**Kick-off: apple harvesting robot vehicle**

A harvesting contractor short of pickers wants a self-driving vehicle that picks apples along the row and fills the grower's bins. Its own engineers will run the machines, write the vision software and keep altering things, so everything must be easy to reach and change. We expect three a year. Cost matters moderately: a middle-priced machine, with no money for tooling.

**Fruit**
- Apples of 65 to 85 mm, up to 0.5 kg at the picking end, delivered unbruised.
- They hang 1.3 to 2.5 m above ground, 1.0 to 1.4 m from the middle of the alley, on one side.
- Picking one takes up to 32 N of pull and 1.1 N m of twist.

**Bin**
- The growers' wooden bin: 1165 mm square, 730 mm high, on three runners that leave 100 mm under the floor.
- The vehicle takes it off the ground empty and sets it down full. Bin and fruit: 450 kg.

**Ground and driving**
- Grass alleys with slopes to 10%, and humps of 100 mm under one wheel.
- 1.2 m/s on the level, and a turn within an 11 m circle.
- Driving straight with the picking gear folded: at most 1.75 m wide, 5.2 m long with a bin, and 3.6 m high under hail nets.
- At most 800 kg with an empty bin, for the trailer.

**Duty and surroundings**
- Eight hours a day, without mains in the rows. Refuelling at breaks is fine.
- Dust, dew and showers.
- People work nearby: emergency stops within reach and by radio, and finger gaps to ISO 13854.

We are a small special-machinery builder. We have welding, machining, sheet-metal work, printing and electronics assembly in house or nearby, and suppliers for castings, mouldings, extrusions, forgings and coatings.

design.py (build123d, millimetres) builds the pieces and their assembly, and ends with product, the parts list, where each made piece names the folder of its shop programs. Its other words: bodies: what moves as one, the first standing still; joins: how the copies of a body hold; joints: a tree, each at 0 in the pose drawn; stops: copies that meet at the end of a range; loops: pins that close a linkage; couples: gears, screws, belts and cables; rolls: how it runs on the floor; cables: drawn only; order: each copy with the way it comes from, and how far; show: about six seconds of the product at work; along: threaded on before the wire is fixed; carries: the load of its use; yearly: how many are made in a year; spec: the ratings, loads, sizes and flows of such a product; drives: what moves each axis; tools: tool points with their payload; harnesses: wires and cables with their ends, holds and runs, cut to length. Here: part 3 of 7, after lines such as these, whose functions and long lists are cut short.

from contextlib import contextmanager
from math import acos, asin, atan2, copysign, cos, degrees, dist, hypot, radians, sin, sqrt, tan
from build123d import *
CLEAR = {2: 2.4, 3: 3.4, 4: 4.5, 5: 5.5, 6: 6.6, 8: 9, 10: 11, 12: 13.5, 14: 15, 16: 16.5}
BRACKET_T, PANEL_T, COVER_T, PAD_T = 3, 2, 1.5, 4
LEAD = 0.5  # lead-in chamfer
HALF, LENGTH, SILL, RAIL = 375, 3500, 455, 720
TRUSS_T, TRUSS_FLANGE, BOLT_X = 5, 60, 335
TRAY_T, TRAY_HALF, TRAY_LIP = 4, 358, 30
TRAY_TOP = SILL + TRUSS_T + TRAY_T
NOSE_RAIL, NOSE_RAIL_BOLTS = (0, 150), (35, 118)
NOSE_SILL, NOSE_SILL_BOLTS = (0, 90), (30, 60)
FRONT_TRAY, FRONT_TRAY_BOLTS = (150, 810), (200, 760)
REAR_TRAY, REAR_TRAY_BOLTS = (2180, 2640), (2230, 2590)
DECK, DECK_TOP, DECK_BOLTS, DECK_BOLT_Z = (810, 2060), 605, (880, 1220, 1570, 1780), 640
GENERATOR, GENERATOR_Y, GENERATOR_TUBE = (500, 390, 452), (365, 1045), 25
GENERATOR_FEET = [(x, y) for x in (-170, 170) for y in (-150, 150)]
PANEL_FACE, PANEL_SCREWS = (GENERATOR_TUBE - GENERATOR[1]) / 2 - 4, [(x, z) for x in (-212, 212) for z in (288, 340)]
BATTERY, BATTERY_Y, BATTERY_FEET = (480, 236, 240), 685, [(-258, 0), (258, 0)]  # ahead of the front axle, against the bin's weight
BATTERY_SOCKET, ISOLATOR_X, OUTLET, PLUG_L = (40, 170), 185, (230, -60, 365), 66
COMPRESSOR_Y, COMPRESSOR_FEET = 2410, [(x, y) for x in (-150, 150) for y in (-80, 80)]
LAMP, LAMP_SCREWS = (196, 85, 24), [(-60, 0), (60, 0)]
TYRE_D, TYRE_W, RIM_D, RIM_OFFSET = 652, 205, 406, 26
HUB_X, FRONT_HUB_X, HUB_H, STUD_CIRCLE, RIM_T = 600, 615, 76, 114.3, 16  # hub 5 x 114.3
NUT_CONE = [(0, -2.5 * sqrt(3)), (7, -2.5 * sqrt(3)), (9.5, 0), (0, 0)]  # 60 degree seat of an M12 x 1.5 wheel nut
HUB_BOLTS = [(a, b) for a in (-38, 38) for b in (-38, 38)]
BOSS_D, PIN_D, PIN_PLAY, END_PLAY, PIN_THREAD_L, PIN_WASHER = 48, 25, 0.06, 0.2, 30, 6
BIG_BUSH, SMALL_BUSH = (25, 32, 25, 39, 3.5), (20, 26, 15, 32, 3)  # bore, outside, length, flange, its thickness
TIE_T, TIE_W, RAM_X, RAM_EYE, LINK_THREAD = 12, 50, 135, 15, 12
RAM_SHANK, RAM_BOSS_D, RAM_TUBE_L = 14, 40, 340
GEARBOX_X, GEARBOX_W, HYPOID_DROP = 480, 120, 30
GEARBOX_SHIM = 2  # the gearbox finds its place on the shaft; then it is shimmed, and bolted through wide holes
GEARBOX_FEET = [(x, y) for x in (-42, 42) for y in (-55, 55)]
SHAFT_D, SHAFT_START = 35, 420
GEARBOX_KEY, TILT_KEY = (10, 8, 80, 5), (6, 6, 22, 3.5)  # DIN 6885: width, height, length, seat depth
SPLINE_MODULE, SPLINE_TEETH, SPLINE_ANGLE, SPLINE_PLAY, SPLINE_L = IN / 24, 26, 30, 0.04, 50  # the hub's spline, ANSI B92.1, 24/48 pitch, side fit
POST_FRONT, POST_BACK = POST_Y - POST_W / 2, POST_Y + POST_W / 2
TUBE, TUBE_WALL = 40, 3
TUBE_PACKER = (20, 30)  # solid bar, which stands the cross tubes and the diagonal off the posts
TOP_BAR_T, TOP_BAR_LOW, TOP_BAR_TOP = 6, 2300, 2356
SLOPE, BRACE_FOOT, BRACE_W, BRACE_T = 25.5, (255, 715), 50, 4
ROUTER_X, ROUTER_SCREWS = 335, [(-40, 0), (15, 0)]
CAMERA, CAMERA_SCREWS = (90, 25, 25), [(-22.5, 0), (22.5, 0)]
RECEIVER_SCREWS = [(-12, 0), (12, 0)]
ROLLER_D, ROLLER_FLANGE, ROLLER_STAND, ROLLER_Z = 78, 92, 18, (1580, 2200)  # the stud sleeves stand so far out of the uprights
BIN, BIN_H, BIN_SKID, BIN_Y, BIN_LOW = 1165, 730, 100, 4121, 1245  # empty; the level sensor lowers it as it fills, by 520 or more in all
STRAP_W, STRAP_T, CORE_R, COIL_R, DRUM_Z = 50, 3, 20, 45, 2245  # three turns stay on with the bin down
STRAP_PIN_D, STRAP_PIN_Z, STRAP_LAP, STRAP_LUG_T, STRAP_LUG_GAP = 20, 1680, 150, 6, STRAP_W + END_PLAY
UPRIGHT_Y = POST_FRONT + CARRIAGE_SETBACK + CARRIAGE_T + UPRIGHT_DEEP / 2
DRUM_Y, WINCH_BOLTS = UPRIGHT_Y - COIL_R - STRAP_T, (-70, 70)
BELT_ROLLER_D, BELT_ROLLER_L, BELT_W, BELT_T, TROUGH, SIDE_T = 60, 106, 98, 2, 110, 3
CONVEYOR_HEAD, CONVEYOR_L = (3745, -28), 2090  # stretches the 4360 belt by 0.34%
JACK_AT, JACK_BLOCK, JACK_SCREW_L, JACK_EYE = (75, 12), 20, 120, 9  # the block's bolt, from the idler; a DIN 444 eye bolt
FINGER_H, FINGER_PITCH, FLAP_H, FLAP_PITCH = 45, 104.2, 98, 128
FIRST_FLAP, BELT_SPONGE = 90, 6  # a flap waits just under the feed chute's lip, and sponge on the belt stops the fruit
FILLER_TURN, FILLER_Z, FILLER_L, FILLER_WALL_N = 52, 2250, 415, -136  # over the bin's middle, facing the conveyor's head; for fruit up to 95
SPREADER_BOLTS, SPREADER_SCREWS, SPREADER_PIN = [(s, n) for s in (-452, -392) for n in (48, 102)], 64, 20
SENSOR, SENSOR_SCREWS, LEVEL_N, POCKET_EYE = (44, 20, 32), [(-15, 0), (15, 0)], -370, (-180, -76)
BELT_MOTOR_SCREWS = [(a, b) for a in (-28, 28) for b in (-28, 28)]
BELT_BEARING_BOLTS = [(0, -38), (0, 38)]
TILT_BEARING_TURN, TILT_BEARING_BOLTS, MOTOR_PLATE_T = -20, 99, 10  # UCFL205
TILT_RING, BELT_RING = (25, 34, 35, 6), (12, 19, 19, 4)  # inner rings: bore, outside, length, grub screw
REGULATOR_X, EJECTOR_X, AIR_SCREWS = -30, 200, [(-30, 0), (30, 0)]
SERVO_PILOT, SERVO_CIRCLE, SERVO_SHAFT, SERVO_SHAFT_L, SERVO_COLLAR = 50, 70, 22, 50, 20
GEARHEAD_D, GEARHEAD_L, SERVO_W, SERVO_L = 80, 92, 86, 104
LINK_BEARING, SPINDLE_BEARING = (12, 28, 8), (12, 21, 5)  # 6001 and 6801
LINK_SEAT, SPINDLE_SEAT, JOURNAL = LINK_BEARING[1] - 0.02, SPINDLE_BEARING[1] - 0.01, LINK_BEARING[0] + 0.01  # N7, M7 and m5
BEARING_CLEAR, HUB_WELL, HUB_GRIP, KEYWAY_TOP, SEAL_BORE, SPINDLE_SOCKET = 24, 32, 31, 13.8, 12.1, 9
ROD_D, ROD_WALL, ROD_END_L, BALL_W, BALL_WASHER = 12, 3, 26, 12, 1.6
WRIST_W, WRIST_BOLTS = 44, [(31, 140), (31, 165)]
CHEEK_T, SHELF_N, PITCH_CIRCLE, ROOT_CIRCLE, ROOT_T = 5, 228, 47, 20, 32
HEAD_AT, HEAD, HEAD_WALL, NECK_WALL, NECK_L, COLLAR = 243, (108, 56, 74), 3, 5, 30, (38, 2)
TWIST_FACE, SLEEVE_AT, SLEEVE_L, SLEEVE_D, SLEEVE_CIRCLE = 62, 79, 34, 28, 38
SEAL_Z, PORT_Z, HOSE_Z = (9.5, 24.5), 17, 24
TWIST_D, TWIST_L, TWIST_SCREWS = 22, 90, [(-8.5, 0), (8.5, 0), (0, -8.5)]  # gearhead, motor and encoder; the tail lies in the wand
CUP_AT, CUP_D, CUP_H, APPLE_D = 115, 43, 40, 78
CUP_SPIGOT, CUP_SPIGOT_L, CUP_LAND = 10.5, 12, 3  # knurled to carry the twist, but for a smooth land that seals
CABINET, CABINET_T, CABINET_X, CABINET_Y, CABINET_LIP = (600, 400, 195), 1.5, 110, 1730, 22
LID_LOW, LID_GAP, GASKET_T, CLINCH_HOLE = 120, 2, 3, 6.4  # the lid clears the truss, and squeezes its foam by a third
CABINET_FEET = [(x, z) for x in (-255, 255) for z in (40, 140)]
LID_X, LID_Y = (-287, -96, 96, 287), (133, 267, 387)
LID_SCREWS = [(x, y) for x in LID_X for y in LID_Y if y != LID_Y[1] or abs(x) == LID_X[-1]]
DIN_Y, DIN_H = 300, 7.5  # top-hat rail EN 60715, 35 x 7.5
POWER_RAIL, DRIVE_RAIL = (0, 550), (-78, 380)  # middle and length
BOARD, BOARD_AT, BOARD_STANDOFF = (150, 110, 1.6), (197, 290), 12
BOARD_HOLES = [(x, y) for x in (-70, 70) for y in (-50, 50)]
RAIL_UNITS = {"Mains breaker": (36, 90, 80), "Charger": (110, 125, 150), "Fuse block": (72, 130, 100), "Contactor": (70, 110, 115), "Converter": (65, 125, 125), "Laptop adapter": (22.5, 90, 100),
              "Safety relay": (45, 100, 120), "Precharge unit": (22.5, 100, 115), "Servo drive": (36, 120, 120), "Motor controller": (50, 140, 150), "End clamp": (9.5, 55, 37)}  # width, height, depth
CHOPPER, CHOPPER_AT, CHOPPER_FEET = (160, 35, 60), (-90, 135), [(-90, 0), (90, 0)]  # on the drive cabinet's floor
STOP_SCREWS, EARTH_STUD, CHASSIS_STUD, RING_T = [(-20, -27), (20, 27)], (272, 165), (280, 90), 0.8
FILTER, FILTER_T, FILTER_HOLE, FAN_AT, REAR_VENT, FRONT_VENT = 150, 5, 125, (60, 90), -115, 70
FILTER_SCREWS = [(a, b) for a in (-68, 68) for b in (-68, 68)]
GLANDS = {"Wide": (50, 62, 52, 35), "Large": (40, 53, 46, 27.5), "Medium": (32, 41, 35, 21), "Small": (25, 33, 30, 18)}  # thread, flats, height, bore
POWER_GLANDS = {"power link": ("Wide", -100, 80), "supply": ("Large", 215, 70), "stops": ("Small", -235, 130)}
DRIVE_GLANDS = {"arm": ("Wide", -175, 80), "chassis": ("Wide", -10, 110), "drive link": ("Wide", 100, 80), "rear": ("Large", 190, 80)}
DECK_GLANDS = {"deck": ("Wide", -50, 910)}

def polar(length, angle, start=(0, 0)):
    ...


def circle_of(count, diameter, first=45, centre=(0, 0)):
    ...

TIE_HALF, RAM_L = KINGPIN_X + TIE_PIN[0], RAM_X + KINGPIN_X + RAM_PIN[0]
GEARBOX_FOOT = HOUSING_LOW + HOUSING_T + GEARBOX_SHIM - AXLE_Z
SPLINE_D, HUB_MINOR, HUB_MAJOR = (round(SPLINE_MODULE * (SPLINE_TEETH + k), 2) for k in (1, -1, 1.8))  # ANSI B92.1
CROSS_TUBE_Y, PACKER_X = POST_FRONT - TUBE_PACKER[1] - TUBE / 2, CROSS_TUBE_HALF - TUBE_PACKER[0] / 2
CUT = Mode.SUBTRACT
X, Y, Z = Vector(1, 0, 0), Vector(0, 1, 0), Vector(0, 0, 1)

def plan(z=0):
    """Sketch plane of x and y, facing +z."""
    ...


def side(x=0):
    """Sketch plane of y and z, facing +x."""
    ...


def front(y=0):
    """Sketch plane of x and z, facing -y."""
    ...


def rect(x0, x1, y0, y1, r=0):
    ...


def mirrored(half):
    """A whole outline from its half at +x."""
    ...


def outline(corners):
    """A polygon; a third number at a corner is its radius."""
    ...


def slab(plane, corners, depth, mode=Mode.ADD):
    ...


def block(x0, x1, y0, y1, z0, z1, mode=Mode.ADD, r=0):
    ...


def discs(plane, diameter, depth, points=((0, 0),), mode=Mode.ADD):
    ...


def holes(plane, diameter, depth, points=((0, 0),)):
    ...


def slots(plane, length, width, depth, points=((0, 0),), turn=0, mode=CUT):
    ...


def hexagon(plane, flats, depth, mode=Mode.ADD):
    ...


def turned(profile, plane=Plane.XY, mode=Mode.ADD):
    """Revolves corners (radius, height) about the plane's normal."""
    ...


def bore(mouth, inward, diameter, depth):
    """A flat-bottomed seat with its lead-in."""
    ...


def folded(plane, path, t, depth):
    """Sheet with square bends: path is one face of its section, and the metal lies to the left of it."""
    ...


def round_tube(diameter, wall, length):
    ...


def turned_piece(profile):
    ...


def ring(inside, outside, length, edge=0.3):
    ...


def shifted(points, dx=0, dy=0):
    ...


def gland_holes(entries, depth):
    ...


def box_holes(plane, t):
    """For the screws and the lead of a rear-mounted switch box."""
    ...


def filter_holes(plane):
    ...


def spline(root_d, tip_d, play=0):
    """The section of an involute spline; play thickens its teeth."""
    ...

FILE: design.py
def make_spindle_sleeve():
    r, flange, wide = SLEEVE_D / 2, HEAD[0] - SLEEVE_AT, SPINDLE_BEARING[2]
    with BuildPart() as part:
        turned([(SEAL_BORE / 2, 0), (r - LEAD, 0), (r, LEAD), (r, flange), (24, flange), (24, SLEEVE_L - LEAD), (24 - LEAD, SLEEVE_L), (SEAL_BORE / 2, SLEEVE_L)])
        for z, inward in ((0, Z), (SLEEVE_L, -Z)):
            bore((0, 0, z), inward, SPINDLE_SEAT, wide)
            bore((0, 0, z), inward, 17, wide + 1)
        bore((0, 0, wide + 1), Z, SEAL_BORE, 2)  # leads the O-rings in
        holes(plan(flange), 3.2, SLEEVE_L - flange, circle_of(3, SLEEVE_CIRCLE, 60))
        block(r - 1, r, -r, r, PORT_Z - 6, PORT_Z + 6, CUT)
        holes(side(), 5, r, [(0, PORT_Z)])
    return part.part


def make_spindle():
    """Vacuum passes from the groove between the two O-rings through the cross hole and out along the bore."""
    grooves = [(SEAL_Z[0], 2, 4.8), (PORT_Z, 4, 4.5), (SEAL_Z[1], 2, 4.8)]
    nose, seat, grip = CUP_AT - SLEEVE_AT, JOURNAL / 2, CUP_SPIGOT / 2
    spigot = shifted([(grip, 0), (grip, CUP_SPIGOT_L - 1.5), (grip - 1.5, CUP_SPIGOT_L), (0, CUP_SPIGOT_L)], 0, nose)
    with BuildPart() as part:
        turned([(0, -10), (7, -10), (7.4, -9.6), (7.4, 0), (seat, 0),
                *[p for z, w, r in grooves for p in ((seat, z - w / 2), (r, z - w / 2), (r, z + w / 2), (seat, z + w / 2))],
                (seat, nose - LEAD), (seat - LEAD, nose), *spigot])
        holes(plan(-10), 6, SPINDLE_SOCKET)
        holes(plan(PORT_Z - 3), 4, nose + 15 - PORT_Z)
        holes(side(-6), 3, 12, [(0, PORT_Z)])
        holes(front(), 4, 8, [(0, -5.5)])
    return part.part


# Cabinets
def cabinet_shell(rail):
    length, high, deep = CABINET
    folded(side(CABINET_T - length / 2), [(CABINET_LIP, deep), (0, deep), (0, 0), (high, 0), (high, deep), (high - CABINET_LIP, deep)], CABINET_T, length - 2 * CABINET_T)
    holes(front(), CLEAR[6], -CABINET_T, CABINET_FEET)
    holes(plan(deep), CLINCH_HOLE, -CABINET_T, [(x, LID_Y[-1]) for x in LID_X])
    holes(plan(), CLEAR[5], CABINET_T, shifted(rail_screws(rail[1]), rail[0], DIN_Y))


def rail_screws(length):
    return [(k * (length - 40) / 6, 0) for k in (-3, -1, 1, 3)]


def make_power_cabinet():
    with BuildPart() as part:
        cabinet_shell(POWER_RAIL)
        gland_holes(POWER_GLANDS, CABINET_T)
        holes(plan(), CLEAR[5], CABINET_T, [EARTH_STUD])
        holes(front(), CLEAR[5], -CABINET_T, [CHASSIS_STUD])
        filter_holes(Plane((*FAN_AT, CABINET_T)))
    return part.part


def make_drive_cabinet():
    with BuildPart() as part:
        cabinet_shell(DRIVE_RAIL)
        gland_holes(DRIVE_GLANDS, CABINET_T)
        holes(plan(), CLEAR[3], CABINET_T, shifted(BOARD_HOLES, *BOARD_AT))
        holes(front(), CLEAR[5], -CABINET_T, shifted(CHOPPER_FEET, *CHOPPER_AT))
    return part.part


def cabinet_end():
    length, high, deep = CABINET
    folded(front(high / 2), [(0, 0), (0, deep), (-CABINET_LIP, deep)], CABINET_T, high)
    for way in (-1, 1):
        block(-CABINET_LIP, 0, way * (high / 2 - CABINET_LIP - 0.5), way * high / 2, deep - 4.5, deep, CUT)
    holes(plan(deep), CLINCH_HOLE, -CABINET_T, [(LID_X[-1] - length / 2, y - high / 2) for y in LID_Y[:2]])


def make_cabinet_end():
    with BuildPart() as part:
        cabinet_end()
    return part.part


def on_end(y):
    return Plane((0, y, CABINET[2] / 2), x_dir=Y, z_dir=X)


def make_cabinet_rear_end():
    with BuildPart() as part:
        cabinet_end()
        box_holes(on_end(0), CABINET_T)
        filter_holes(on_end(REAR_VENT))
    return part.part


def make_cabinet_vent_end():
    with BuildPart() as part:
        cabinet_end()
        filter_holes(on_end(FRONT_VENT))
    return part.part


def make_cabinet_apron():  # closes the front behind the truss
    half = CABINET[0] / 2 - CABINET_LIP
    with BuildPart() as part:
        block(-half, half, CABINET_LIP, LID_LOW + CABINET_LIP, 0, CABINET_T)
        holes(plan(), CLINCH_HOLE, CABINET_T, [(x, LID_Y[0]) for x in LID_X[1:-1]])
    return part.part


def make_cabinet_lid():
    with BuildPart() as part:
        block(-CABINET[0] / 2, CABINET[0] / 2, LID_LOW, CABINET[1], 0, PANEL_T, r=5)
        holes(plan(), CLEAR[5], PANEL_T, LID_SCREWS)
    return part.part


def make_rain_cap():
    """Laps over the power cabinet's front end."""
    with BuildPart() as part:
        folded(side(-CABINET[2]), [(0, -18), (0, 0), (CABINET[0], 0)], COVER_T, CABINET[2])
    return part.part


def make_lid_gasket():
    """Self-adhesive closed-cell foam, at its free thickness."""
    half, high = CABINET[0] / 2, CABINET[1]
    with BuildPart() as part:
        block(4 - half, half - 4, LID_LOW + 4, high - 4, 0, GASKET_T, r=3)
        block(CABINET_LIP - half, half - CABINET_LIP, LID_LOW + CABINET_LIP, high - CABINET_LIP, 0, GASKET_T, CUT, r=3)
        holes(plan(), 8, GASKET_T, LID_SCREWS)
    return part.part


def make_io_board():
    w, h, t = BOARD
    with BuildPart() as part:
        block(-w / 2, w / 2, -h / 2, h / 2, 0, t)
        holes(plan(), 3.2, t, BOARD_HOLES)
    return part.part


# Standard parts
FLATS = {4: 7, 5: 8, 6: 10, 8: 13, 10: 16, 12: 18, 14: 21, 16: 24}
BOLT_HEAD = {6: 4, 8: 5.3, 10: 6.4, 12: 7.5, 14: 8.8}
LOCK_NUT = {4: (3.2, 5), 5: (4.7, 6.2), 6: (5.2, 7), 8: (6.8, 9.2), 10: (8.4, 11.4), 12: (10.8, 14.4), 14: (12.8, 17), 16: (14.8, 19.6)}
CAP_HEAD = {2: (3.8, 1.5), 3: (5.5, 2.5), 4: (7, 3), 5: (8.5, 4), 6: (10, 5), 8: (13, 6)}
THREAD_PITCH = {2: 0.4, 3: 0.5, 4: 0.7, 5: 0.8, 6: 1, 8: 1.25, 10: 1.5, 12: 1.75, 14: 2, 16: 2}
WASHER = {10: (10.5, 20, 2), 12: (13, 24, 2.5), 14: (15, 28, 2.5), 16: (17, 30, 3)}


def make_bolt(d, length):  # ISO 4017
    with BuildPart() as part:
        hexagon(plan(), FLATS[d], BOLT_HEAD[d])
        discs(plan(), d, -length)
    return part.part


def make_cap_screw(d, length):  # ISO 4762
    with BuildPart() as part:
        discs(plan(), CAP_HEAD[d][0], d)
        discs(plan(), d, -length)
        hexagon(plan(d), CAP_HEAD[d][1], -0.55 * d, CUT)
    return part.part


def make_button_screw(d, length):  # ISO 7380
    with BuildPart() as part:
        turned([(0, -length), (d / 2, -length), (d / 2, 0), (0.95 * d, 0), (0.95 * d, 0.5), (0.75 * d, 0.35 * d), (0.42 * d, 0.55 * d), (0, 0.55 * d)])
        hexagon(plan(0.55 * d), 0.6 * d, -0.4 * d, CUT)
    return part.part


def make_tapping_screw(d, length):
    with BuildPart() as part:
        turned([(0, -length), (0.1 * d, -length), (d / 2, 0.8 * d - length), (d / 2, 0), (0.95 * d, 0), (0.95 * d, 0.4 * d), (0.6 * d, 0.75 * d), (0, 0.75 * d)])
        for turn in (0, 90):
            slots(plan(0.75 * d), d, d / 4, -0.4 * d, turn=turn)
    return part.part


def make_set_screw(d, length):  # ISO 4026
    with BuildPart() as part:
        turned([(0, -length), (0.35 * d, -length), (d / 2, 0.15 * d - length), (d / 2, 0), (0, 0)])
        hexagon(plan(), d / 2, -d / 2, CUT)
    return part.part


def make_lock_nut(d):  # ISO 10511
    with BuildPart() as part:
        hexagon(plan(), FLATS[d], LOCK_NUT[d][0])
        discs(plan(), 0.9 * FLATS[d], LOCK_NUT[d][1])
        holes(plan(), d, LOCK_NUT[d][1])
    return part.part


def make_thin_nut():  # ISO 4035 M8
    with BuildPart() as part:
        hexagon(plan(), FLATS[8], 4)
        holes(plan(), 8, 4)
    return part.part


def make_jack_screw():  # DIN 444 LB M8
    with BuildPart() as part:
        discs(plan(-JACK_EYE / 2), 18, JACK_EYE)
        discs(side(), 8, JACK_SCREW_L)
        holes(plan(-JACK_EYE / 2), 8.1, JACK_EYE)
    return part.part


def make_washer(d):  # ISO 7089
    inside, outside, t = WASHER[d]
    return round_tube(outside, (outside - inside) / 2, t)


def make_ball_washer():  # ISO 7089 M8
    return round_tube(16, 3.8, BALL_WASHER)


def make_clinch_nut():  # PEM B-M5-1
    r = CLINCH_HOLE / 2
    return turned_piece([(2.5, -1), (r, -1), (r, 0), (4.375, 0), (4.375, 1.8), (3.1, 1.8), (3.1, 11.2), (0, 11.2), (0, 7), (2.5, 7)])


def make_lid_spacer():
    return round_tube(8, 1.35, LID_GAP)


def make_board_spacer():
    with BuildPart() as part:
        hexagon(plan(), 5.5, BOARD_STANDOFF)
        holes(plan(), 3, BOARD_STANDOFF)
    return part.part


def gland(thread, flats, high, bore_d):
    with BuildPart() as part:
        turned([(0, -14), (thread / 2, -14), (thread / 2, 0), (0.46 * flats, 0), (0.46 * flats, high, 6), (0, high)])
        for z in (0, high / 4):
            hexagon(plan(z), flats, high / 4 - 1 + z / 2)
        holes(plan(-14), bore_d, high + 14)
    return part.part


def gland_nut(thread, flats, *_):
    with BuildPart() as part:
        hexagon(plan(), flats, 7)
        holes(plan(), thread, 7)
    return part.part


def make_wide_gland():
    return gland(*GLANDS["Wide"])


def make_large_gland():
    return gland(*GLANDS["Large"])


def make_medium_gland():
    return gland(*GLANDS["Medium"])


def make_small_gland():
    return gland(*GLANDS["Small"])


def make_wide_gland_nut():
    return gland_nut(*GLANDS["Wide"])


def make_large_gland_nut():
    return gland_nut(*GLANDS["Large"])


def make_medium_gland_nut():
    return gland_nut(*GLANDS["Medium"])


def make_small_gland_nut():
    return gland_nut(*GLANDS["Small"])


def parallel_key(key):
    with BuildPart() as part:
        slots(side(), key[2], key[0], key[1], turn=90, mode=Mode.ADD)
    return part.part


def make_gearbox_key():
    return parallel_key(GEARBOX_KEY)


def make_tilt_key():
    return parallel_key(TILT_KEY)


def flanged_bush(bore_d, outside, length, flange, t):
    return turned_piece([(bore_d / 2, t - length), (outside / 2, t - length), (outside / 2, 0), (flange / 2, 0), (flange / 2, t), (bore_d / 2, t)])


def make_kingpin_bush():
    return flanged_bush(*BIG_BUSH)


def make_tie_rod_bush():
    return flanged_bush(*SMALL_BUSH)


def make_link_bearing_inner():
    return round_tube(17.1, 2.55, LINK_BEARING[2])


def make_link_bearing_outer():
    return ring(17.2, *LINK_BEARING[1:])


def make_spindle_bearing_inner():
    return round_tube(14.9, 1.45, SPINDLE_BEARING[2])


def make_spindle_bearing_outer():
    return ring(15, *SPINDLE_BEARING[1:])


def make_spindle_seal():
    with BuildPart() as part:
        Torus(5.5, 0.75)
    return part.part


def make_rod_end():  # ISO 12240-4, M8
    with BuildPart() as part:
        discs(plan(-4.5), 24, 9)
        discs(side(), 8, 42)
        Sphere(7.98, mode=CUT)
    return part.part


def make_rod_end_ball():
    with BuildPart() as part:
        Sphere(7.95)
        block(-9, 9, -9, 9, -BALL_W / 2, BALL_W / 2, Mode.INTERSECT)
        holes(plan(-BALL_W / 2), 8.05, BALL_W)
    return part.part


def oval_flange(bolts_apart, hole, ear_r, hub_d, flange_t, high, seat):
    with BuildPart() as part:
        ears = circle_of(2, bolts_apart, 0)
        slab(plan(), mirrored([(hub_d / 6, hub_d * 0.47), (bolts_apart / 2 + ear_r / 3, ear_r * 0.94), (bolts_apart / 2 + ear_r / 3, -ear_r * 0.94), (hub_d / 6, -hub_d * 0.47)]), flange_t)
        discs(plan(), 2 * ear_r, flange_t, ears)
        discs(plan(), hub_d, high)
        holes(plan(), seat + 0.1, high)
        holes(plan(), hole, flange_t, ears)
    return part.part


def make_tilt_bearing():  # UCFL205
    return oval_flange(TILT_BEARING_BOLTS, 16, 15.5, 68, 14, 27, 34)


def grub_ring(bore_d, outside, length, screw):
    with BuildPart() as part:
        add(ring(bore_d, outside, length))
        holes(side(), screw, outside, [(0, length - screw)])
    return part.part


def make_tilt_bearing_ring():
    return grub_ring(*TILT_RING)


def make_belt_bearing():
    return oval_flange(2 * BELT_BEARING_BOLTS[1][1], 6, 8, 40, 6, 13, 19)


def make_belt_bearing_ring():
    return grub_ring(*BELT_RING)


# Wheels and their drives
def make_tyre():
    r, half, seat = TYRE_D / 2, TYRE_W / 2, RIM_D / 2
    wall = [(seat, 68), (seat, 82), (seat + 16, 82), (seat + 58, half + 2, 90), (r - 3, half - 8, 24), (r, 60),
            *[p for z in (52, 18) for p in ((r, z + 4), (r - 7, z + 3), (r - 7, z - 3), (r, z - 4))]]
    lining = [(seat + 20, 70), (seat + 60, half - 8, 60), (r - 16, half - 18, 16)]
    with BuildPart() as part:
        turned([*wall, *[(p[0], -p[1], *p[2:]) for p in (*reversed(wall), *lining)], *reversed(lining)])
        with PolarLocations(r, 48):
            with Locations((0, 0, half - 14), (0, 0, 14 - half)):
                Box(20, 5, 50, mode=CUT)
    return part.part


def make_wheel_rim():
    """Its mounting face is z = 0."""
    seat = RIM_D / 2
    lip = [(seat, 82), (seat + 15, 82), (seat + 15, 89), (seat - 7, 89)]
    with BuildPart() as part:
        turned(shifted([*lip, *[(x, -z) for x, z in reversed(lip)]], 0, -RIM_OFFSET))
        discs(plan(), 160, RIM_T)
        for k in range(10):
            spoke = Plane(Rot(0, 0, 36 * k + 18 + 4 * (-1) ** k) * front(9).location)
            slab(spoke, [(72, 0), (seat - 4, 32), (seat - 4, 58), (72, 28)], 18)
        holes(plan(), 60.2, RIM_T)
        for stud in circle_of(5, STUD_CIRCLE, 0):
            holes(plan(), 14, RIM_T, [stud])
            turned(NUT_CONE, Plane((*stud, RIM_T)), CUT)
    return part.part


def make_wheel_nut():
    with BuildPart() as part:
        hexagon(plan(), 21, 14)
        turned(NUT_CONE)
        holes(plan(-5), 12, 19)
    return part.part


def make_hub_carrier():
    with BuildPart() as part:
        block(-52, 52, -52, 52, 0, 16, r=14)
        discs(plan(), 80, HUB_H - 14)
        discs(plan(), 60, -6)
        holes(plan(-6), 46.2, HUB_H)
        holes(plan(), 12, 16, HUB_BOLTS)
    return part.part


def keyway(key, diameter, z, length):
    block(0, diameter / 2 - key[3] + key[1] + 0.3, -key[0] / 2, key[0] / 2, z, z + length, CUT)


def make_hub_flange():
    with BuildPart() as part:
        turned([(0, 0), (23, 0), (23, HUB_H - 12), (70, HUB_H - 12), (70, HUB_H), (30, HUB_H), (30, HUB_H + 14), (25, HUB_H + 14), (25, HUB_H), (0, HUB_H)])
        discs(plan(HUB_H), 12, 34, circle_of(5, STUD_CIRCLE, 0))
        bore((0, 0, 0), Z, SPLINE_D + 0.6, HUB_H - SPLINE_L)
        extrude(spline(HUB_MINOR, HUB_MAJOR, SPLINE_PLAY), amount=HUB_H, mode=CUT)
    return part.part


def make_wheel_gearbox():
    half, low = GEARBOX_W / 2, GEARBOX_FOOT
    with BuildPart() as part:
        slab(side(-half), rect(-100, 85, low, 112, 14), GEARBOX_W)
        for x in (-36, -12, 12, 36):
            block(x - 7, x + 7, -100, 85, 100, 112, CUT)
        discs(front(-100), 135, 16, [(0, HYPOID_DROP)])
        holes(side(-half), 55.2, GEARBOX_W)
        holes(side(-20.1), 130.2, 40.2)
        holes(plan(low), 10, 24, GEARBOX_FEET)
    return part.part


def make_gearbox_shim():
    with BuildPart() as part:
        block(-17.5, 17.5, -15, 15, 0, GEARBOX_SHIM, r=3)
        slots(plan(), 30 + CLEAR[10], CLEAR[10], GEARBOX_SHIM, [(0, 15)], 90)
    return part.part


def make_wheel_motor():
    with BuildPart() as part:
        turned([(0, 0), (66, 0), (66, 10), (55, 10), (55, 170), (0, 170)])
        discs(side(), 40, 65, [(0, 135)])  # M40 socket
    return part.part


def make_wheel_brake():
    with BuildPart() as part:
        turned([(0, 0), (60, 0), (60, 14), (46, 14), (46, 50, 8), (0, 50)])
        discs(plan(14), 9, 5, circle_of(6, 106, 0))
    return part.part


def make_gearbox_sleeve():
    with BuildPart() as part:
        discs(plan(), 55, GEARBOX_W)
        discs(plan(GEARBOX_W / 2 - 20), 130, 40)
        holes(plan(), SHAFT_D, GEARBOX_W)
        keyway(GEARBOX_KEY, SHAFT_D, 0, GEARBOX_W)
    return part.part


def ram_eye(x, toward):
    slots(plan(-RAM_EYE / 2), 80, 36, RAM_EYE, [(x + toward * 22, 0)], mode=Mode.ADD)
    holes(plan(-RAM_EYE / 2), SMALL_BUSH[0], RAM_EYE, [(x, 0)])


def make_steering_ram():
    with BuildPart() as part:
        ram_eye(0, 1)
        slab(side(45), rect(-95, 28, -28, 34, 20), 50)
        discs(side(95), 44, RAM_TUBE_L)
        discs(side(95), 56, 140, [(-62, 3)])
        holes(side(100), 25.2, RAM_TUBE_L - 5)
    return part.part


def make_steering_rod():
    with BuildPart() as part:
        ram_eye(RAM_L, -1)
        discs(side(RAM_L - 25), 25, -360)
    return part.part


# Power and air
def make_generator_frame():
    (w, d, h), r = GENERATOR, GENERATOR_TUBE / 2
    with BuildPart() as part:
        for y in (r - d / 2, d / 2 - r):
            hoop = (front(y) * outline(rect(r - w / 2, w / 2 - r, 14 + r, h - r, 50))).face().outer_wire()
            with BuildSketch(Plane(hoop @ 0, z_dir=hoop % 0)):
                Circle(r)
            sweep(path=hoop)
            block(r - w / 2, w / 2 - r, y - 4, y + 4, 262, 352)
            for way in (-1, 1):  # covers beside the tank, a seam above the panel
                slab(front(y + 4), [(way * x, z) for x, z in ((160, 354), (232, 354), (232, 410), (205, 434), (160, 434))][::way], 8)
        discs(front(d / 2 - r), 20, d - 2 * r, [(x, h - 27) for x in (27 - w / 2, w / 2 - 27)])
        for x in (-170, 170):
            block(x - 15, x + 15, r - d / 2, d / 2 - r, 20, 34)
        discs(plan(), 28, 20, GENERATOR_FEET)
        holes(plan(), 8, 20, GENERATOR_FEET)
        holes(front(PANEL_FACE), 6, -8, PANEL_SCREWS)
    return part.part


def make_generator_engine():
    with BuildPart() as part:
        block(-185, 185, -110, 120, 34, 215, r=30)
        block(-120, 185, -70, 150, 215, 340, r=20)
        for z in range(225, 330, 18):
            block(-60, 120, -120, -70, z, z + 8)
        turned([(0, 0), (88, 0), (80, 45, 15), (0, 45)], Plane((185, 0, 128), z_dir=X))
        slab(side(-238), rect(-160, 160, 60, 415, 15), 55)
        for z in range(90, 270, 30):
            block(-238, -232, -110, 110, z, z + 14, CUT)
        for half, low, high, deep in ((130, 315, 382, 4), (65, 390, 420, 14), (60, 275, 300, 5)):  # panel, handle and service cover
            slab(side(-238), rect(-half, half, low, high, 6), deep, CUT)
        block(-238, -236, -160, 160, 306, 309, CUT)  # seam between the end's mouldings
        for y in (-45, 45):
            block(-237, -234, y - 3, y + 3, 315, 382)  # ribs in the panel
        block(185, 230, -150, 150, 250, 410, r=12)
        discs(side(OUTLET[0]), 40, 12, [OUTLET[1:]])  # weatherproof outlet with a threaded collar
    return part.part


def make_generator_tank():
    with BuildPart() as part:
        block(-180, 180, -176, 176, 340, 430, r=25)
        fillet(part.faces().sort_by(Axis.Z)[-1].edges(), 18)
        block(-118, 118, -176, -168, 340, 402, CUT)
        for way in (-1, 1):
            slots(front(-176), 38, 7, -4, [(way * 139, z) for z in (370, 384, 398)], -35 * way)  # louvres
        discs(plan(430), 60, 16)
    return part.part


def make_generator_shield():
    with BuildPart() as part:
        block(-118, 118, -174, -168, 356, 402)
        block(-118, 118, -192, -174, 356, 360)
        block(-172, 172, -195, -187, 322, 360)
    return part.part


def make_battery():
    w, d, h = BATTERY
    with BuildPart() as part:
        block(-w / 2, w / 2, -d / 2, d / 2, 0, h, r=8)
        block(-w / 2 - 35, w / 2 + 35, -50, 50, 0, 4, r=8)
        holes(plan(), CLEAR[8], 4, BATTERY_FEET)
        slots(side(w / 2), 62, 28, 4, [BATTERY_SOCKET], mode=Mode.ADD)  # SB175 socket
        discs(plan(h), 52, 12, [(ISOLATOR_X, 0)])  # isolator switch
        slots(plan(h + 12), 50, 14, 18, [(ISOLATOR_X, 0)], mode=Mode.ADD)
    return part.part


def make_mains_plug():
    """Its ring screws onto the outlet's collar."""
    return turned_piece([(20, 0), (25, 0), (25, 18, 2), (20, 18), (18, 48, 4), (11, 50), (11, PLUG_L, 3), (0, PLUG_L), (0, 13), (20, 13)])


def make_compressor_tank():
    with BuildPart() as part:
        turned([(0, -265), (120, -265, 85), (120, 265, 85), (0, 265)], Plane((0, 0, 170), z_dir=X))
        for x in (-150, 150):
            block(x - 18, x + 18, -98, 98, 0, 110)
        block(-130, 130, -60, 60, 260, 320)
        block(-140, 140, -70, 70, 320, 326)
        discs(front(-110), 16, 30, [(-60, 170)])  # outlet
        holes(plan(), 8, 20, COMPRESSOR_FEET)
    return part.part

def make_compressor_pump():
    with BuildPart() as part:
        slab(front(95), [(-170, 310, 15), (170, 310, 15), (170, 530, 50), (20, 560, 20), (-15, 610, 15), (-170, 610, 25)], 190)
        block(-130, 130, -60, 60, 310, 320, CUT)
        block(-140, 140, -70, 70, 320, 326, CUT)
        slots(front(-95), 90, 10, -6, [(-90, z) for z in range(440, 590, 28)])
    return part.part


def lens_foot(mode):
    """The flange by which the lamp's rim holds its lens."""
    w, h, t = LAMP
    for inset, low in ((6, t - 7), (4, t - 9)):
        block(inset - w / 2, w / 2 - inset, inset - h / 2, h / 2 - inset, low, low + 2, mode)


def make_lamp():
    w, h, t = LAMP
    with BuildPart() as part:
        block(-w / 2, w / 2, -h / 2, h / 2, 0, t - 5, r=6)
        holes(plan(), 5, 12, LAMP_SCREWS)
        lens_foot(CUT)
    return part.part


def make_lamp_lens():
    w, h, t = LAMP
    with BuildPart() as part:
        block(2 - w / 2, w / 2 - 2, 2 - h / 2, h / 2 - 2, t - 5, t - 2, r=5)
        lens_foot(Mode.ADD)
        for way in (-1, 1):
            block(way * 72, way * 86, way * 4, way * 20, t - 2, t - 1, r=1)  # over the drivers
        with Locations((0, 0, t - 1)):
            with GridLocations(14, 14, 9, 5):
                Cone(5, 3, 2)
    return part.part


def make_camera():
    """Stands on z = 0 and looks toward -y."""
    w, d, h = CAMERA
    with BuildPart() as part:
        slab(front(d / 2), rect(-w / 2, w / 2, 0, h, 9), d)
        holes(front(-d / 2), 10, -1.5, [(x, h / 2) for x in (-30, -10, 16, 31)])
        holes(plan(), 6, 9)
        slots(side(w / 2), 9, 3.4, -7, [(0, h / 2)])  # USB-C
        holes(front(d / 2), 4, 8, shifted(CAMERA_SCREWS, 0, h / 2))
    return part.part


def make_satellite_receiver():
    with BuildPart() as part:
        turned([(0, 0), (22, 0), (22, 12), (19, 56, 6), (0, 56)])
        holes(plan(), 4, 10, RECEIVER_SCREWS)
    return part.part


def make_router():
    with BuildPart() as part:
        block(-60, 62, -45, 45, 0, 24, r=10)
        for x, lean, length in ((15, 0, 175), (26, 31, 200)):
            turned([(0, 0), (6, 0), (6, 40), (4, length, 3), (0, length)], Plane((x, lean - 15, 12), z_dir=(sin(radians(lean)), 0, cos(radians(lean)))))
        holes(plan(), 4, 8, ROUTER_SCREWS)
    return part.part


def make_laptop():
    with BuildPart() as part:
        block(0, 245, -180, 180, 0, 18, r=8)
        block(25, 135, -150, 150, 17, 18, CUT)
        for x, y in ((95, -180), (135, -180), (95, 168), (135, 168), (175, 168)):
            block(x - 6.3, x + 6.3, y, y + 12, 6.4, 11.6, CUT)  # USB-A
        holes(front(180), 6, 10, [(55, 9)])
        slab(Plane((8, 0, 12), x_dir=Y, z_dir=(cos(radians(20)), 0, sin(radians(20)))), rect(-180, 180, 0, 235, 8), -7)
    return part.part


def make_filter_regulator():
    with BuildPart() as part:
        block(-42, 42, -20, 20, 0, 12, r=4)
        block(-15, 15, 17, 20, 12, 150)
        turned([(0, 45), (8, 45), (17, 62), (17, 120), (0, 120)], Plane((0, -3, 0)))
        block(-22, 22, -23, 17, 120, 160, r=4)
        discs(side(-36), 14, 72, [(-3, 140)])  # push-in fittings
        turned([(0, 160), (17, 160), (15, 205, 3), (0, 205)], Plane((0, -3, 0)))
        holes(plan(), 5, 12, AIR_SCREWS)
    return part.part


def make_ejector():
    with BuildPart() as part:
        block(-52, 52, -20, 20, 0, 32, r=3)
        block(-10, 45, -15, 15, 32, 48, r=3)
        discs(side(-52), 14, -14, [(0, 20)])  # air in
        discs(plan(), 12, -14)  # vacuum
        discs(plan(48), 8, 7, [(25, 0)])  # M8 socket
        holes(plan(), 5, 12, AIR_SCREWS)
    return part.part


def make_stop_box():
    with BuildPart() as part:
        block(-34, 34, -34, 34, 0, 53, r=5)
        holes(plan(), 4, 12, STOP_SCREWS)
    return part.part


def make_stop_button():
    return turned_piece([(0, 53), (14.5, 53), (14.5, 73), (20, 73), (20, 92, 8), (0, 92)])


def make_start_box():
    with BuildPart() as part:
        add(make_stop_box())
        discs(plan(53), 29, 20)
        slab(front(1.5), rect(-11, 11, 70, 96, 6), 3)  # key
    return part.part


def make_radio_receiver():
    with BuildPart() as part:
        add(make_stop_box())
        turned([(0, 0), (7, 0), (7, 25), (5, 28), (4, 190, 3), (0, 190)], Plane((34, 0, 38), z_dir=X))  # aerial
    return part.part


def filter_frame():
    """A louvred frame over a filter mat, with its back in the cabinet's wall."""
    half, inner = FILTER / 2, FILTER_HOLE / 2 - 0.5
    block(-half, half, -half, half, 0, FILTER_T, r=4)
    block(-inner, inner, -inner, inner, -18, 0, r=3)
    block(3 - inner, inner - 3, 3 - inner, inner - 3, -18, 0, CUT, r=2)
    slots(plan(), 112, 8, FILTER_T, [(0, y) for y in range(-48, 49, 12)])
    holes(plan(), 4, FILTER_T, FILTER_SCREWS)


def make_outlet_filter():
    with BuildPart() as part:
        filter_frame()
    return part.part


def make_filter_fan():
    with BuildPart() as part:
        filter_frame()
        block(-61, 61, -61, 61, -46, -18, r=4)
        holes(plan(-18), 114, -25)
        slots(plan(-46), 84, 6, 3, [(0, y) for y in range(-36, 37, 9)])  # finger guard
    return part.part


# Lift and belts
def make_lift_roller():
    return turned_piece([(10.05, 2.1), (ROLLER_FLANGE / 2, 2.1), (ROLLER_FLANGE / 2, 8.5), (ROLLER_D / 2, 8.5), (ROLLER_D / 2, 36), (14, 36), (14, 31.9), (10.05, 31.9)])


def make_lift_roller_stud():
    with BuildPart() as part:
        turned([(0, -93), (8, -93), (8, 0), (15, 0), (15, 2), (10, 2), (10, 32), (13, 32), (13, 36), (0, 36)])
        hexagon(plan(36), 8, -6, CUT)
    return part.part


def make_winch():
    """Built about its drum; the foot stands up into the top bar, and both ends keep 29 from the roller studs."""
    back, top = UPRIGHT_Y - DRUM_Y, TOP_BAR_TOP - TOP_BAR_T - DRUM_Z
    with BuildPart() as part:
        block(-95, 95, back - 20, back + 20, top - 45, top)
        for x in (-48, 38):
            slab(side(x), [(-45, -45, 30), (back + 20, -45, 30), (back + 20, top - 40), (back - 20, top - 40), (back - 20, 48), (-45, 48, 30)], 10)
        discs(side(-48), 78, -140)
        slab(side(48), rect(-50, 55, -75, 48, 30), 95)
        discs(side(143), 70, 45, [(0, -20)])
        holes(side(-46), 20.1, 92)
        holes(plan(top), 10, -24, [(x, back) for x in WINCH_BOLTS])
    return part.part


def make_winch_drum():
    end = [(CORE_R, 27), (52, 27), (52, 31), (10, 31), (10, 45.9), (0, 45.9)]
    return turned_piece([*end, *[(x, -z) for x, z in reversed(end)]])


def make_strap_coil():
    return round_tube(2 * COIL_R, COIL_R - CORE_R, STRAP_W)


def make_strap():
    """The end of the strap, with its sewn eye; built about the pin."""
    half = STRAP_W / 2
    with BuildPart() as part:
        discs(side(-half), STRAP_PIN_D + 2 * STRAP_T, STRAP_W)
        slab(side(-half), mirrored([polar(STRAP_PIN_D / 2 + STRAP_T, 15), (STRAP_T, 2 * STRAP_PIN_D), (STRAP_T, STRAP_LAP)]), STRAP_W)
        block(-half, half, -STRAP_T / 2, STRAP_T / 2, STRAP_LAP, DRUM_Z - STRAP_PIN_Z)
        holes(side(-half), STRAP_PIN_D, STRAP_W)
    return part.part


def make_fruit_bin():
    half, plank = BIN / 2, (BIN_H - BIN_SKID) / 4
    with BuildPart() as part:
        block(4 - half, half - 4, 4 - half, half - 4, BIN_SKID, BIN_H)
        for k in range(4):
            block(-half, half, -half, half, BIN_SKID + k * plank + 4 * bool(k), BIN_SKID + (k + 1) * plank)
        room, post = half - 20, half - 90
        slab(plan(BIN_SKID + 20), mirrored([(post, -room), (room, -post), (room, post), (post, room)]), BIN_H, CUT)
        for x in (65 - half, 0, half - 65):
            block(x - 42, x + 42, -half, half, 0, BIN_SKID)
        nails = [(x, BIN_SKID + (k + 0.5) * plank / 2) for x in (45 - half, half - 45) for k in range(8)]
        holes(front(-half), 9, -2, nails)
        holes(front(half), 9, 2, nails)
    return part.part


def belt_stations(length, pitch, first):
    """Planes on the outside of a belt, at even steps all round; the first lies so far from the head roller."""
    r, stations = (BELT_ROLLER_D + BELT_T) / 2, []
    half = length + radians(180) * r
    for k in range(round(2 * half / pitch)):
        run, along = divmod(first + k * pitch, half)
        out = Y.rotate(Axis.Z, 180 * run + degrees(max(along - length, 0) / r))
        s = min(along, length)
        stations.append(Plane(X * (s - length if run else -s) + out * r, x_dir=out.cross(Z), z_dir=out))
    return stations


def belt(length, t=BELT_T):
    slots(plan(-BELT_W / 2), length + BELT_ROLLER_D + 2 * t, BELT_ROLLER_D + 2 * t, BELT_W, [(-length / 2, 0)], mode=Mode.ADD)
    slots(plan(-BELT_W / 2), length + BELT_ROLLER_D, BELT_ROLLER_D, BELT_W, [(-length / 2, 0)])


def make_conveyor_belt():
    with BuildPart() as part:
        belt(CONVEYOR_L)
        with Locations(*belt_stations(CONVEYOR_L, FINGER_PITCH, 5)):
            Cone(13, 4, FINGER_H, align=(Align.CENTER, Align.CENTER, Align.MIN))
    return part.part


def make_filler_belt():
    with BuildPart() as part:
        belt(FILLER_L, BELT_T + BELT_SPONGE)
        with Locations(*belt_stations(FILLER_L, FLAP_PITCH, FIRST_FLAP)):
            Box(4, BELT_W - 4, FLAP_H, align=(Align.CENTER, Align.CENTER, Align.MIN))
    return part.part


def make_belt_motor():
    with BuildPart() as part:
        block(-40, 40, -45, 40, -62, 0, r=10)
        discs(plan(), 24, 2)
        discs(front(-45), 58, 125, [(-12, -32)])
        holes(plan(2), 12.1, -32)
        holes(plan(), 5, -12, BELT_MOTOR_SCREWS)
    return part.part


def make_belt_motor_shaft():
    with BuildPart() as part:
        discs(plan(-29.9), 11.98, 63)
        block(5, 6, -6, 6, 6, 34, CUT)
    return part.part


def make_spreader_motor():
    return make_belt_motor()


def make_spreader_shaft():
    with BuildPart() as part:
        discs(plan(-29.9), 11.98, 63)
        holes(front(6), 4.1, 12, [(0, SPREADER_PIN)])
    return part.part


def make_range_sensor():
    """Looks toward -z."""
    w, d, h = SENSOR
    with BuildPart() as part:
        block(-w / 2, w / 2, -d / 2, d / 2, 0, h, r=2)
        holes(plan(), 14, 1)
        holes(plan(), 4, 8, SENSOR_SCREWS)
        holes(front(d / 2), 4, 13, shifted(SENSOR_SCREWS, 0, TUBE / 2))
        discs(side(-w / 2), 8, -7, [(0, h / 2)])  # M8 socket
    return part.part


# Arm drives
def make_servo_gearhead():
    with BuildPart() as part:
        r = GEARHEAD_D / 2
        turned([(0, 4), (SERVO_PILOT / 2 - 0.01, 4), (SERVO_PILOT / 2 - 0.01, 0), (r, 0), (r, -30), (r - 1, -31), (r, -32), (r, 22 - GEARHEAD_L), (0, 22 - GEARHEAD_L)])
        block(-SERVO_W / 2, SERVO_W / 2, -SERVO_W / 2, SERVO_W / 2, -GEARHEAD_L, 22 - GEARHEAD_L, r=10)
        holes(plan(4), 30.1, -30)
        holes(plan(-15.9), 50.1, -10.1)
        holes(plan(), 6, -14, circle_of(4, SERVO_CIRCLE))
    return part.part


def make_servo_motor():
    half = SERVO_W / 2
    with BuildPart() as part:
        for start, length, corner in ((0, 12, 5), (12, SERVO_L - 36, 13), (SERVO_L - 24, 24, 7)):
            slab(plan(-GEARHEAD_L - start), mirrored([(half - corner, -half), (half, corner - half), (half, half - corner), (half - corner, half)]), -length)
        chamfer(part.faces().sort_by(Axis.Z)[0].edges(), 3)
        holes(plan(-GEARHEAD_L - SERVO_L), 62, 1)  # encoder cover
        for way in (-1, 1):
            slots(front(way * half), SERVO_L - 44, 4, way * 1.5, [(x, 6 - GEARHEAD_L - SERVO_L / 2) for x in (-20, 20)], 90)
        discs(side(half), 17, 8, [(0, 13 - GEARHEAD_L - SERVO_L)])  # M17 socket
    return part.part


def make_servo_shaft():
    with BuildPart() as part:
        r = SERVO_SHAFT / 2 - 0.01
        turned([(0, -25.9), (25, -25.9), (25, -16), (15, -16), (15, SERVO_COLLAR), (r, SERVO_COLLAR), (r, SERVO_SHAFT_L - 1), (r - 1, SERVO_SHAFT_L), (0, SERVO_SHAFT_L)])
        slots(side(r - TILT_KEY[3]), 25, TILT_KEY[0], TILT_KEY[1], [(0, (SERVO_COLLAR + SERVO_SHAFT_L) / 2)], 90, Mode.ADD)
        holes(plan(SERVO_SHAFT_L), 8, -19)
    return part.part


def make_pitch_actuator():
    with BuildPart() as part:
        turned([(0, -62), (20, -62), (22, -60), (22, -50), (25, -50), (27.5, -47), (27.5, 0), (15.1, 0), (15.1, -8), (0, -8)])
        holes(plan(), 3, -8, circle_of(4, PITCH_CIRCLE))
    return part.part


def make_pitch_output():
    face = CHEEK_T + (WRIST_W - ROOT_T) / 2
    with BuildPart() as part:
        turned([(0, -7.9), (15, -7.9), (15, face), (4.99, face), (4.99, face + 3), (0, face + 3)])
        holes(plan(face), 4, -11, circle_of(4, ROOT_CIRCLE))
    return part.part


def make_twist_motor():
    with BuildPart() as part:
        turned([(0, -TWIST_L), (TWIST_D / 2, -TWIST_L), (TWIST_D / 2, 0), (5, 0), (5, 2), (3.05, 2), (3.05, -8), (0, -8)])
        holes(plan(), 2, -4.5, TWIST_SCREWS)
    return part.part


def make_twist_shaft():
    with BuildPart() as part:
        discs(plan(-7.9), 5.98, 23)
        block(-3, 3, -3, -2.5, 5, 16, CUT)
    return part.part


def make_hose_elbow():
    with BuildPart() as part:
        discs(plan(), 5, -4)
        hexagon(plan(), 8, 5)
        discs(plan(5), 9, 10)
        discs(side(3), 10, -16, [(0, HOSE_Z - SLEEVE_D / 2 + 1)])
        holes(plan(-4), 2.5, 16)
        holes(side(), 4, -13, [(0, HOSE_Z - SLEEVE_D / 2 + 1)])
    return part.part


def make_suction_cup():
    r = CUP_D / 2
    return turned_piece([(4, 0), (9, 0), (9, 9), (r, 21, 1.5), (13, 29), (r, CUP_H), (r - 1.2, CUP_H), (11, 29), (r - 3, 21), (8, 13), (4, 13)])


def make_cup_clip():
    """Drawn closed, into the cup's neck."""
    with BuildPart() as part:
        discs(plan(), 18.2, 7)
        block(8, 12, -3, 3, 0, 7, r=1)
        holes(plan(), 17, 7)
    return part.part


def make_apple():
    with BuildPart() as part:
        Sphere(APPLE_D / 2)
        for way in (-1, 1):
            turned([(0, way * (APPLE_D / 2 - 10)), (16, way * (APPLE_D / 2 - 2)), (0, way * APPLE_D)], mode=CUT)
    return part.part


# Switchgear
def din_rail(length):
    with BuildPart() as part:
        slab(side(-length / 2), mirrored([(13.5, 0), (13.5, DIN_H - 1), (17.5, DIN_H - 1), (17.5, DIN_H), (12.5, DIN_H), (12.5, 1)]), length)
        holes(plan(), CLEAR[5], 1, rail_screws(length))
    return part.part


def make_power_rail():
    return din_rail(POWER_RAIL[1])


def make_drive_rail():
    return din_rail(DRIVE_RAIL[1])


def rail_unit(name, vents=0):
    """A case that clips over the top-hat rail, with its terminals in its underside."""
    w, h, d = RAIL_UNITS[name]
    with BuildPart() as part:
        slab(side(-w / 2), mirrored([(h / 2, 4), (h / 2, d - 12), (h / 4, d - 12), (h / 4, d)]), w)
        slab(side(-w / 2), mirrored([(18, 4), (16.9, DIN_H - 1), (17.5, DIN_H - 1), (17.5, DIN_H)]), w, CUT)  # hook and sprung latch
        for k in range(vents):
            block(6 - w / 2, w / 2 - 6, h / 2 - 3, h / 2, 20 + 12 * k, 26 + 12 * k, CUT)
    return part.part


def make_end_clamp():
    return rail_unit("End clamp")


def make_mains_breaker():
    return rail_unit("Mains breaker")


def make_charger():
    return rail_unit("Charger", 9)


def make_fuse_block():
    return rail_unit("Fuse block")


def make_contactor():
    return rail_unit("Contactor")


def make_precharge_unit():
    return rail_unit("Precharge unit")


def make_brake_chopper():
    """A finned case that stands on y = 0."""
    w, h, d = CHOPPER
    with BuildPart() as part:
        block(-w / 2, w / 2, 0, h, -d / 2, d / 2)
        block(-w / 2 - 20, w / 2 + 20, 0, 2, -d / 2, d / 2)
        for z in range(-20, 21, 10):
            block(-w / 2, w / 2 - 40, h - 8, h, z - 3, z + 3, CUT)
        holes(front(), CLEAR[5], -2, CHOPPER_FEET)
    return part.part


def make_converter():
    return rail_unit("Converter", 7)


def make_laptop_adapter():
    return rail_unit("Laptop adapter")


def make_safety_relay():
    return rail_unit("Safety relay")


def make_servo_drive():
    return rail_unit("Servo drive", 7)


def make_motor_controller():
    return rail_unit("Motor controller", 9)


# The order of assembly: each copy is put once, with its place, its body and the way that it comes from.
places, bodies, joins, order, fasteners, glands = {}, {"chassis": []}, [], [], {}, {}
benches = [order]
STOCK_LENGTHS = (6, 8, 10, 12, 16, 20, 25, 30, 35, 40, 45, 50, 55, 60, 65, 70, 80, 90, 100, 110, 120, 130, 140, 150, 160, 170, 180, 190)
STANDARDS = {"Bolt": "ISO4017 M", "Cap screw": "ISO4762 M", "Button screw": "ISO7380 M", "Set screw": "ISO4026 M", "Tapping screw": "TAPPING "}
SIDES = ((-1, "Right"), (1, "Left"))


def at(origin, z_dir, x_dir=None):
    return Plane(origin, x_dir=x_dir, z_dir=z_dir).location


def within(frame, plane):
    return Plane(frame * plane.location)


def point(frame, *where):
    return (frame * Pos(*where)).position


def heading(frame, way):
    return point(frame, *way) - frame.position


def listed(vector):
    return [round(v, 4) + 0.0 for v in vector]


def copy_of(piece, place, body="chassis", **joined):
    places.setdefault(piece, []).append(place)
    name = f"{piece}-{len(places[piece])}"
    bodies.setdefault(body, []).append(name)
    for how, others in joined.items():
        joins.extend([name, other, how] for other in ([others] if isinstance(others, str) else others))
    return name


def step(names, way=None, travel=None):
    """way: a direction, or a list of moves outward from the place."""
    if isinstance(way, list):
        benches[-1].append({"put": names, "path": [listed(move) for move in way]})
    else:
        benches[-1].append({"put": names, **({"from": listed(way), "travel": travel} if way else {})})
    return names


def put(piece, place, way=None, travel=100, body="chassis", **joined):
    return step([copy_of(piece, place, body, **joined)], way, travel)[0]


@contextmanager
def group(name, way, travel=300):
    benches.append([])
    yield
    steps = benches.pop()
    benches[-1].append({"group": name, "steps": steps})
    step(["@" + name], way, travel)


def inboard(where):
    return [-X * copysign(70, where.X)]


def fasten(piece, plane, points, out, travel, body, then):
    """then gives the further moves out of a tight corner, from a fastener's place."""
    names = [copy_of(piece, at(plane.from_local_coords(p), out, plane.x_dir), body) for p in points]
    if not then:
        return step(names, out, travel)
    return [step([name], [out * travel, *then(plane.from_local_coords(p))])[0] for name, p in zip(names, points)]


def screws(kind, d, length, plane, points, head=1, body="chassis", then=None):
    """Heads bear on the plane, on the side that head gives."""
    piece = f"{kind} {'' if kind == 'Tapping screw' else 'M'}{d}x{length}"
    fasteners[piece] = f"{STANDARDS[kind]}{d}x{length}"
    return fasten(piece, plane, points, plane.z_dir * head, length + 2, body, then)


def nuts(d, plane, points, way, body="chassis", then=None):
    piece = f"Lock nut M{d}"
    fasteners[piece] = f"ISO10511 M{d}"
    return fasten(piece, plane, points, plane.z_dir * way, d + 14, body, then)


def washers(d, plane, points, way, body="chassis"):
    """Gives the plane of their free faces."""
    fasteners[f"Washer M{d}"] = f"ISO7089 M{d}"
    fasten(f"Washer M{d}", plane, points, plane.z_dir * way, d + 14, body, None)
    return plane.offset(way * WASHER[d][2])


def bolts(d, grip, plane, points, head=1, body="chassis", kind="Bolt", then=None, nut_then=None):
    length = next(n for n in STOCK_LENGTHS if n >= grip + LOCK_NUT[d][1] + 0.5)
    return screws(kind, d, length, plane, points, head, body, then) + nuts(d, plane.offset(-head * grip), points, -head, body, nut_then)


def pin(piece, head_at, out, grip, thread, body, x_dir=X):
    """A shouldered pin with its lock nut; the large ones take a washer."""
    name = put(piece, at(head_at, out, x_dir), out, grip + 35, body)
    far = Plane(Vector(head_at) - out * grip, x_dir=x_dir, z_dir=-out)
    if thread == 16:
        put("Pin washer", far.location, -out, 30, body)
    nuts(thread, far.offset(PIN_WASHER * (thread == 16)), [(0, 0)], 1, body)
    return name


def sleeves(piece, plane, points, inward, travel=TROUGH):
    """Crush sleeves, whose outer ends lie in the plane."""
    way = plane.z_dir * inward
    step([copy_of(piece, at(plane.from_local_coords(p), way)) for p in points], -way, travel)


def grub_screw(frame, inner_ring, body):
    bore_d, _, length, d = inner_ring
    screws("Set screw", d, d, within(frame, side(bore_d / 2 + d)), [(0, length - d)], 1, body)


def fit_glands(entries, frame, way, face, wall, further=()):
    """The domes stand on the face at z = face, toward way."""
    for name, (size, x, y) in entries.items():
        out = heading(frame, Z) * way
        glands[name] = put(f"{size} gland", frame * at((x, y, face), Z * way, X), out, 20)
        put(f"{size} gland nut", frame * at((x, y, face - way * wall), -Z * way, X), [-out * 20, *further])


def lamp(place, way):
    return step([copy_of("Lamp", place), copy_of("Lamp lens", place)], way, 40)[0]


def build_chassis():
    put("Deck", Pos(0, DECK[0], DECK_TOP))
    fit_glands(DECK_GLANDS, places["Deck"][0], -1, -TRAY_T, TRAY_T)
    for way, hand in SIDES:
        put(f"{hand} truss", Pos(way * HALF, 0, SILL), way * X)
        bolts(8, TRUSS_T + TRAY_T, side(way * HALF), [(y, DECK_BOLT_Z) for y in DECK_BOLTS], way)
    for piece, span, rows, way in (("Front tray", FRONT_TRAY, FRONT_TRAY_BOLTS, -Y), ("Nose sill", NOSE_SILL, NOSE_SILL_BOLTS, -Y), ("Rear tray", REAR_TRAY, REAR_TRAY_BOLTS, Y)):
        put(piece, Pos(0, span[0], TRAY_TOP), way, 1400)
        bolts(8, TRUSS_T + TRAY_T, plan(TRAY_TOP), [(x, y) for x in (-BOLT_X, BOLT_X) for y in rows])
    put("Nose rail", Pos(0, NOSE_RAIL[0], RAIL - TRUSS_T), -Y, 200)
    bolts(8, TRUSS_T + TRAY_T, plan(RAIL), [(x, y) for x in (-BOLT_X, BOLT_X) for y in NOSE_RAIL_BOLTS])


def brace_frame(x):
    return at((x, *BRACE_FOOT), X, (0, *polar(1, SLOPE)))


def packers(posts, z, slope=0):
    spots = [Pos(x, POST_FRONT - TUBE_PACKER[1] / 2, z + x * tan(radians(slope))) for x in (-PACKER_X, PACKER_X)]
    return step([copy_of("Tube packer", spot, weld=post) for spot, post in zip(spots, posts)], -Y, 40)
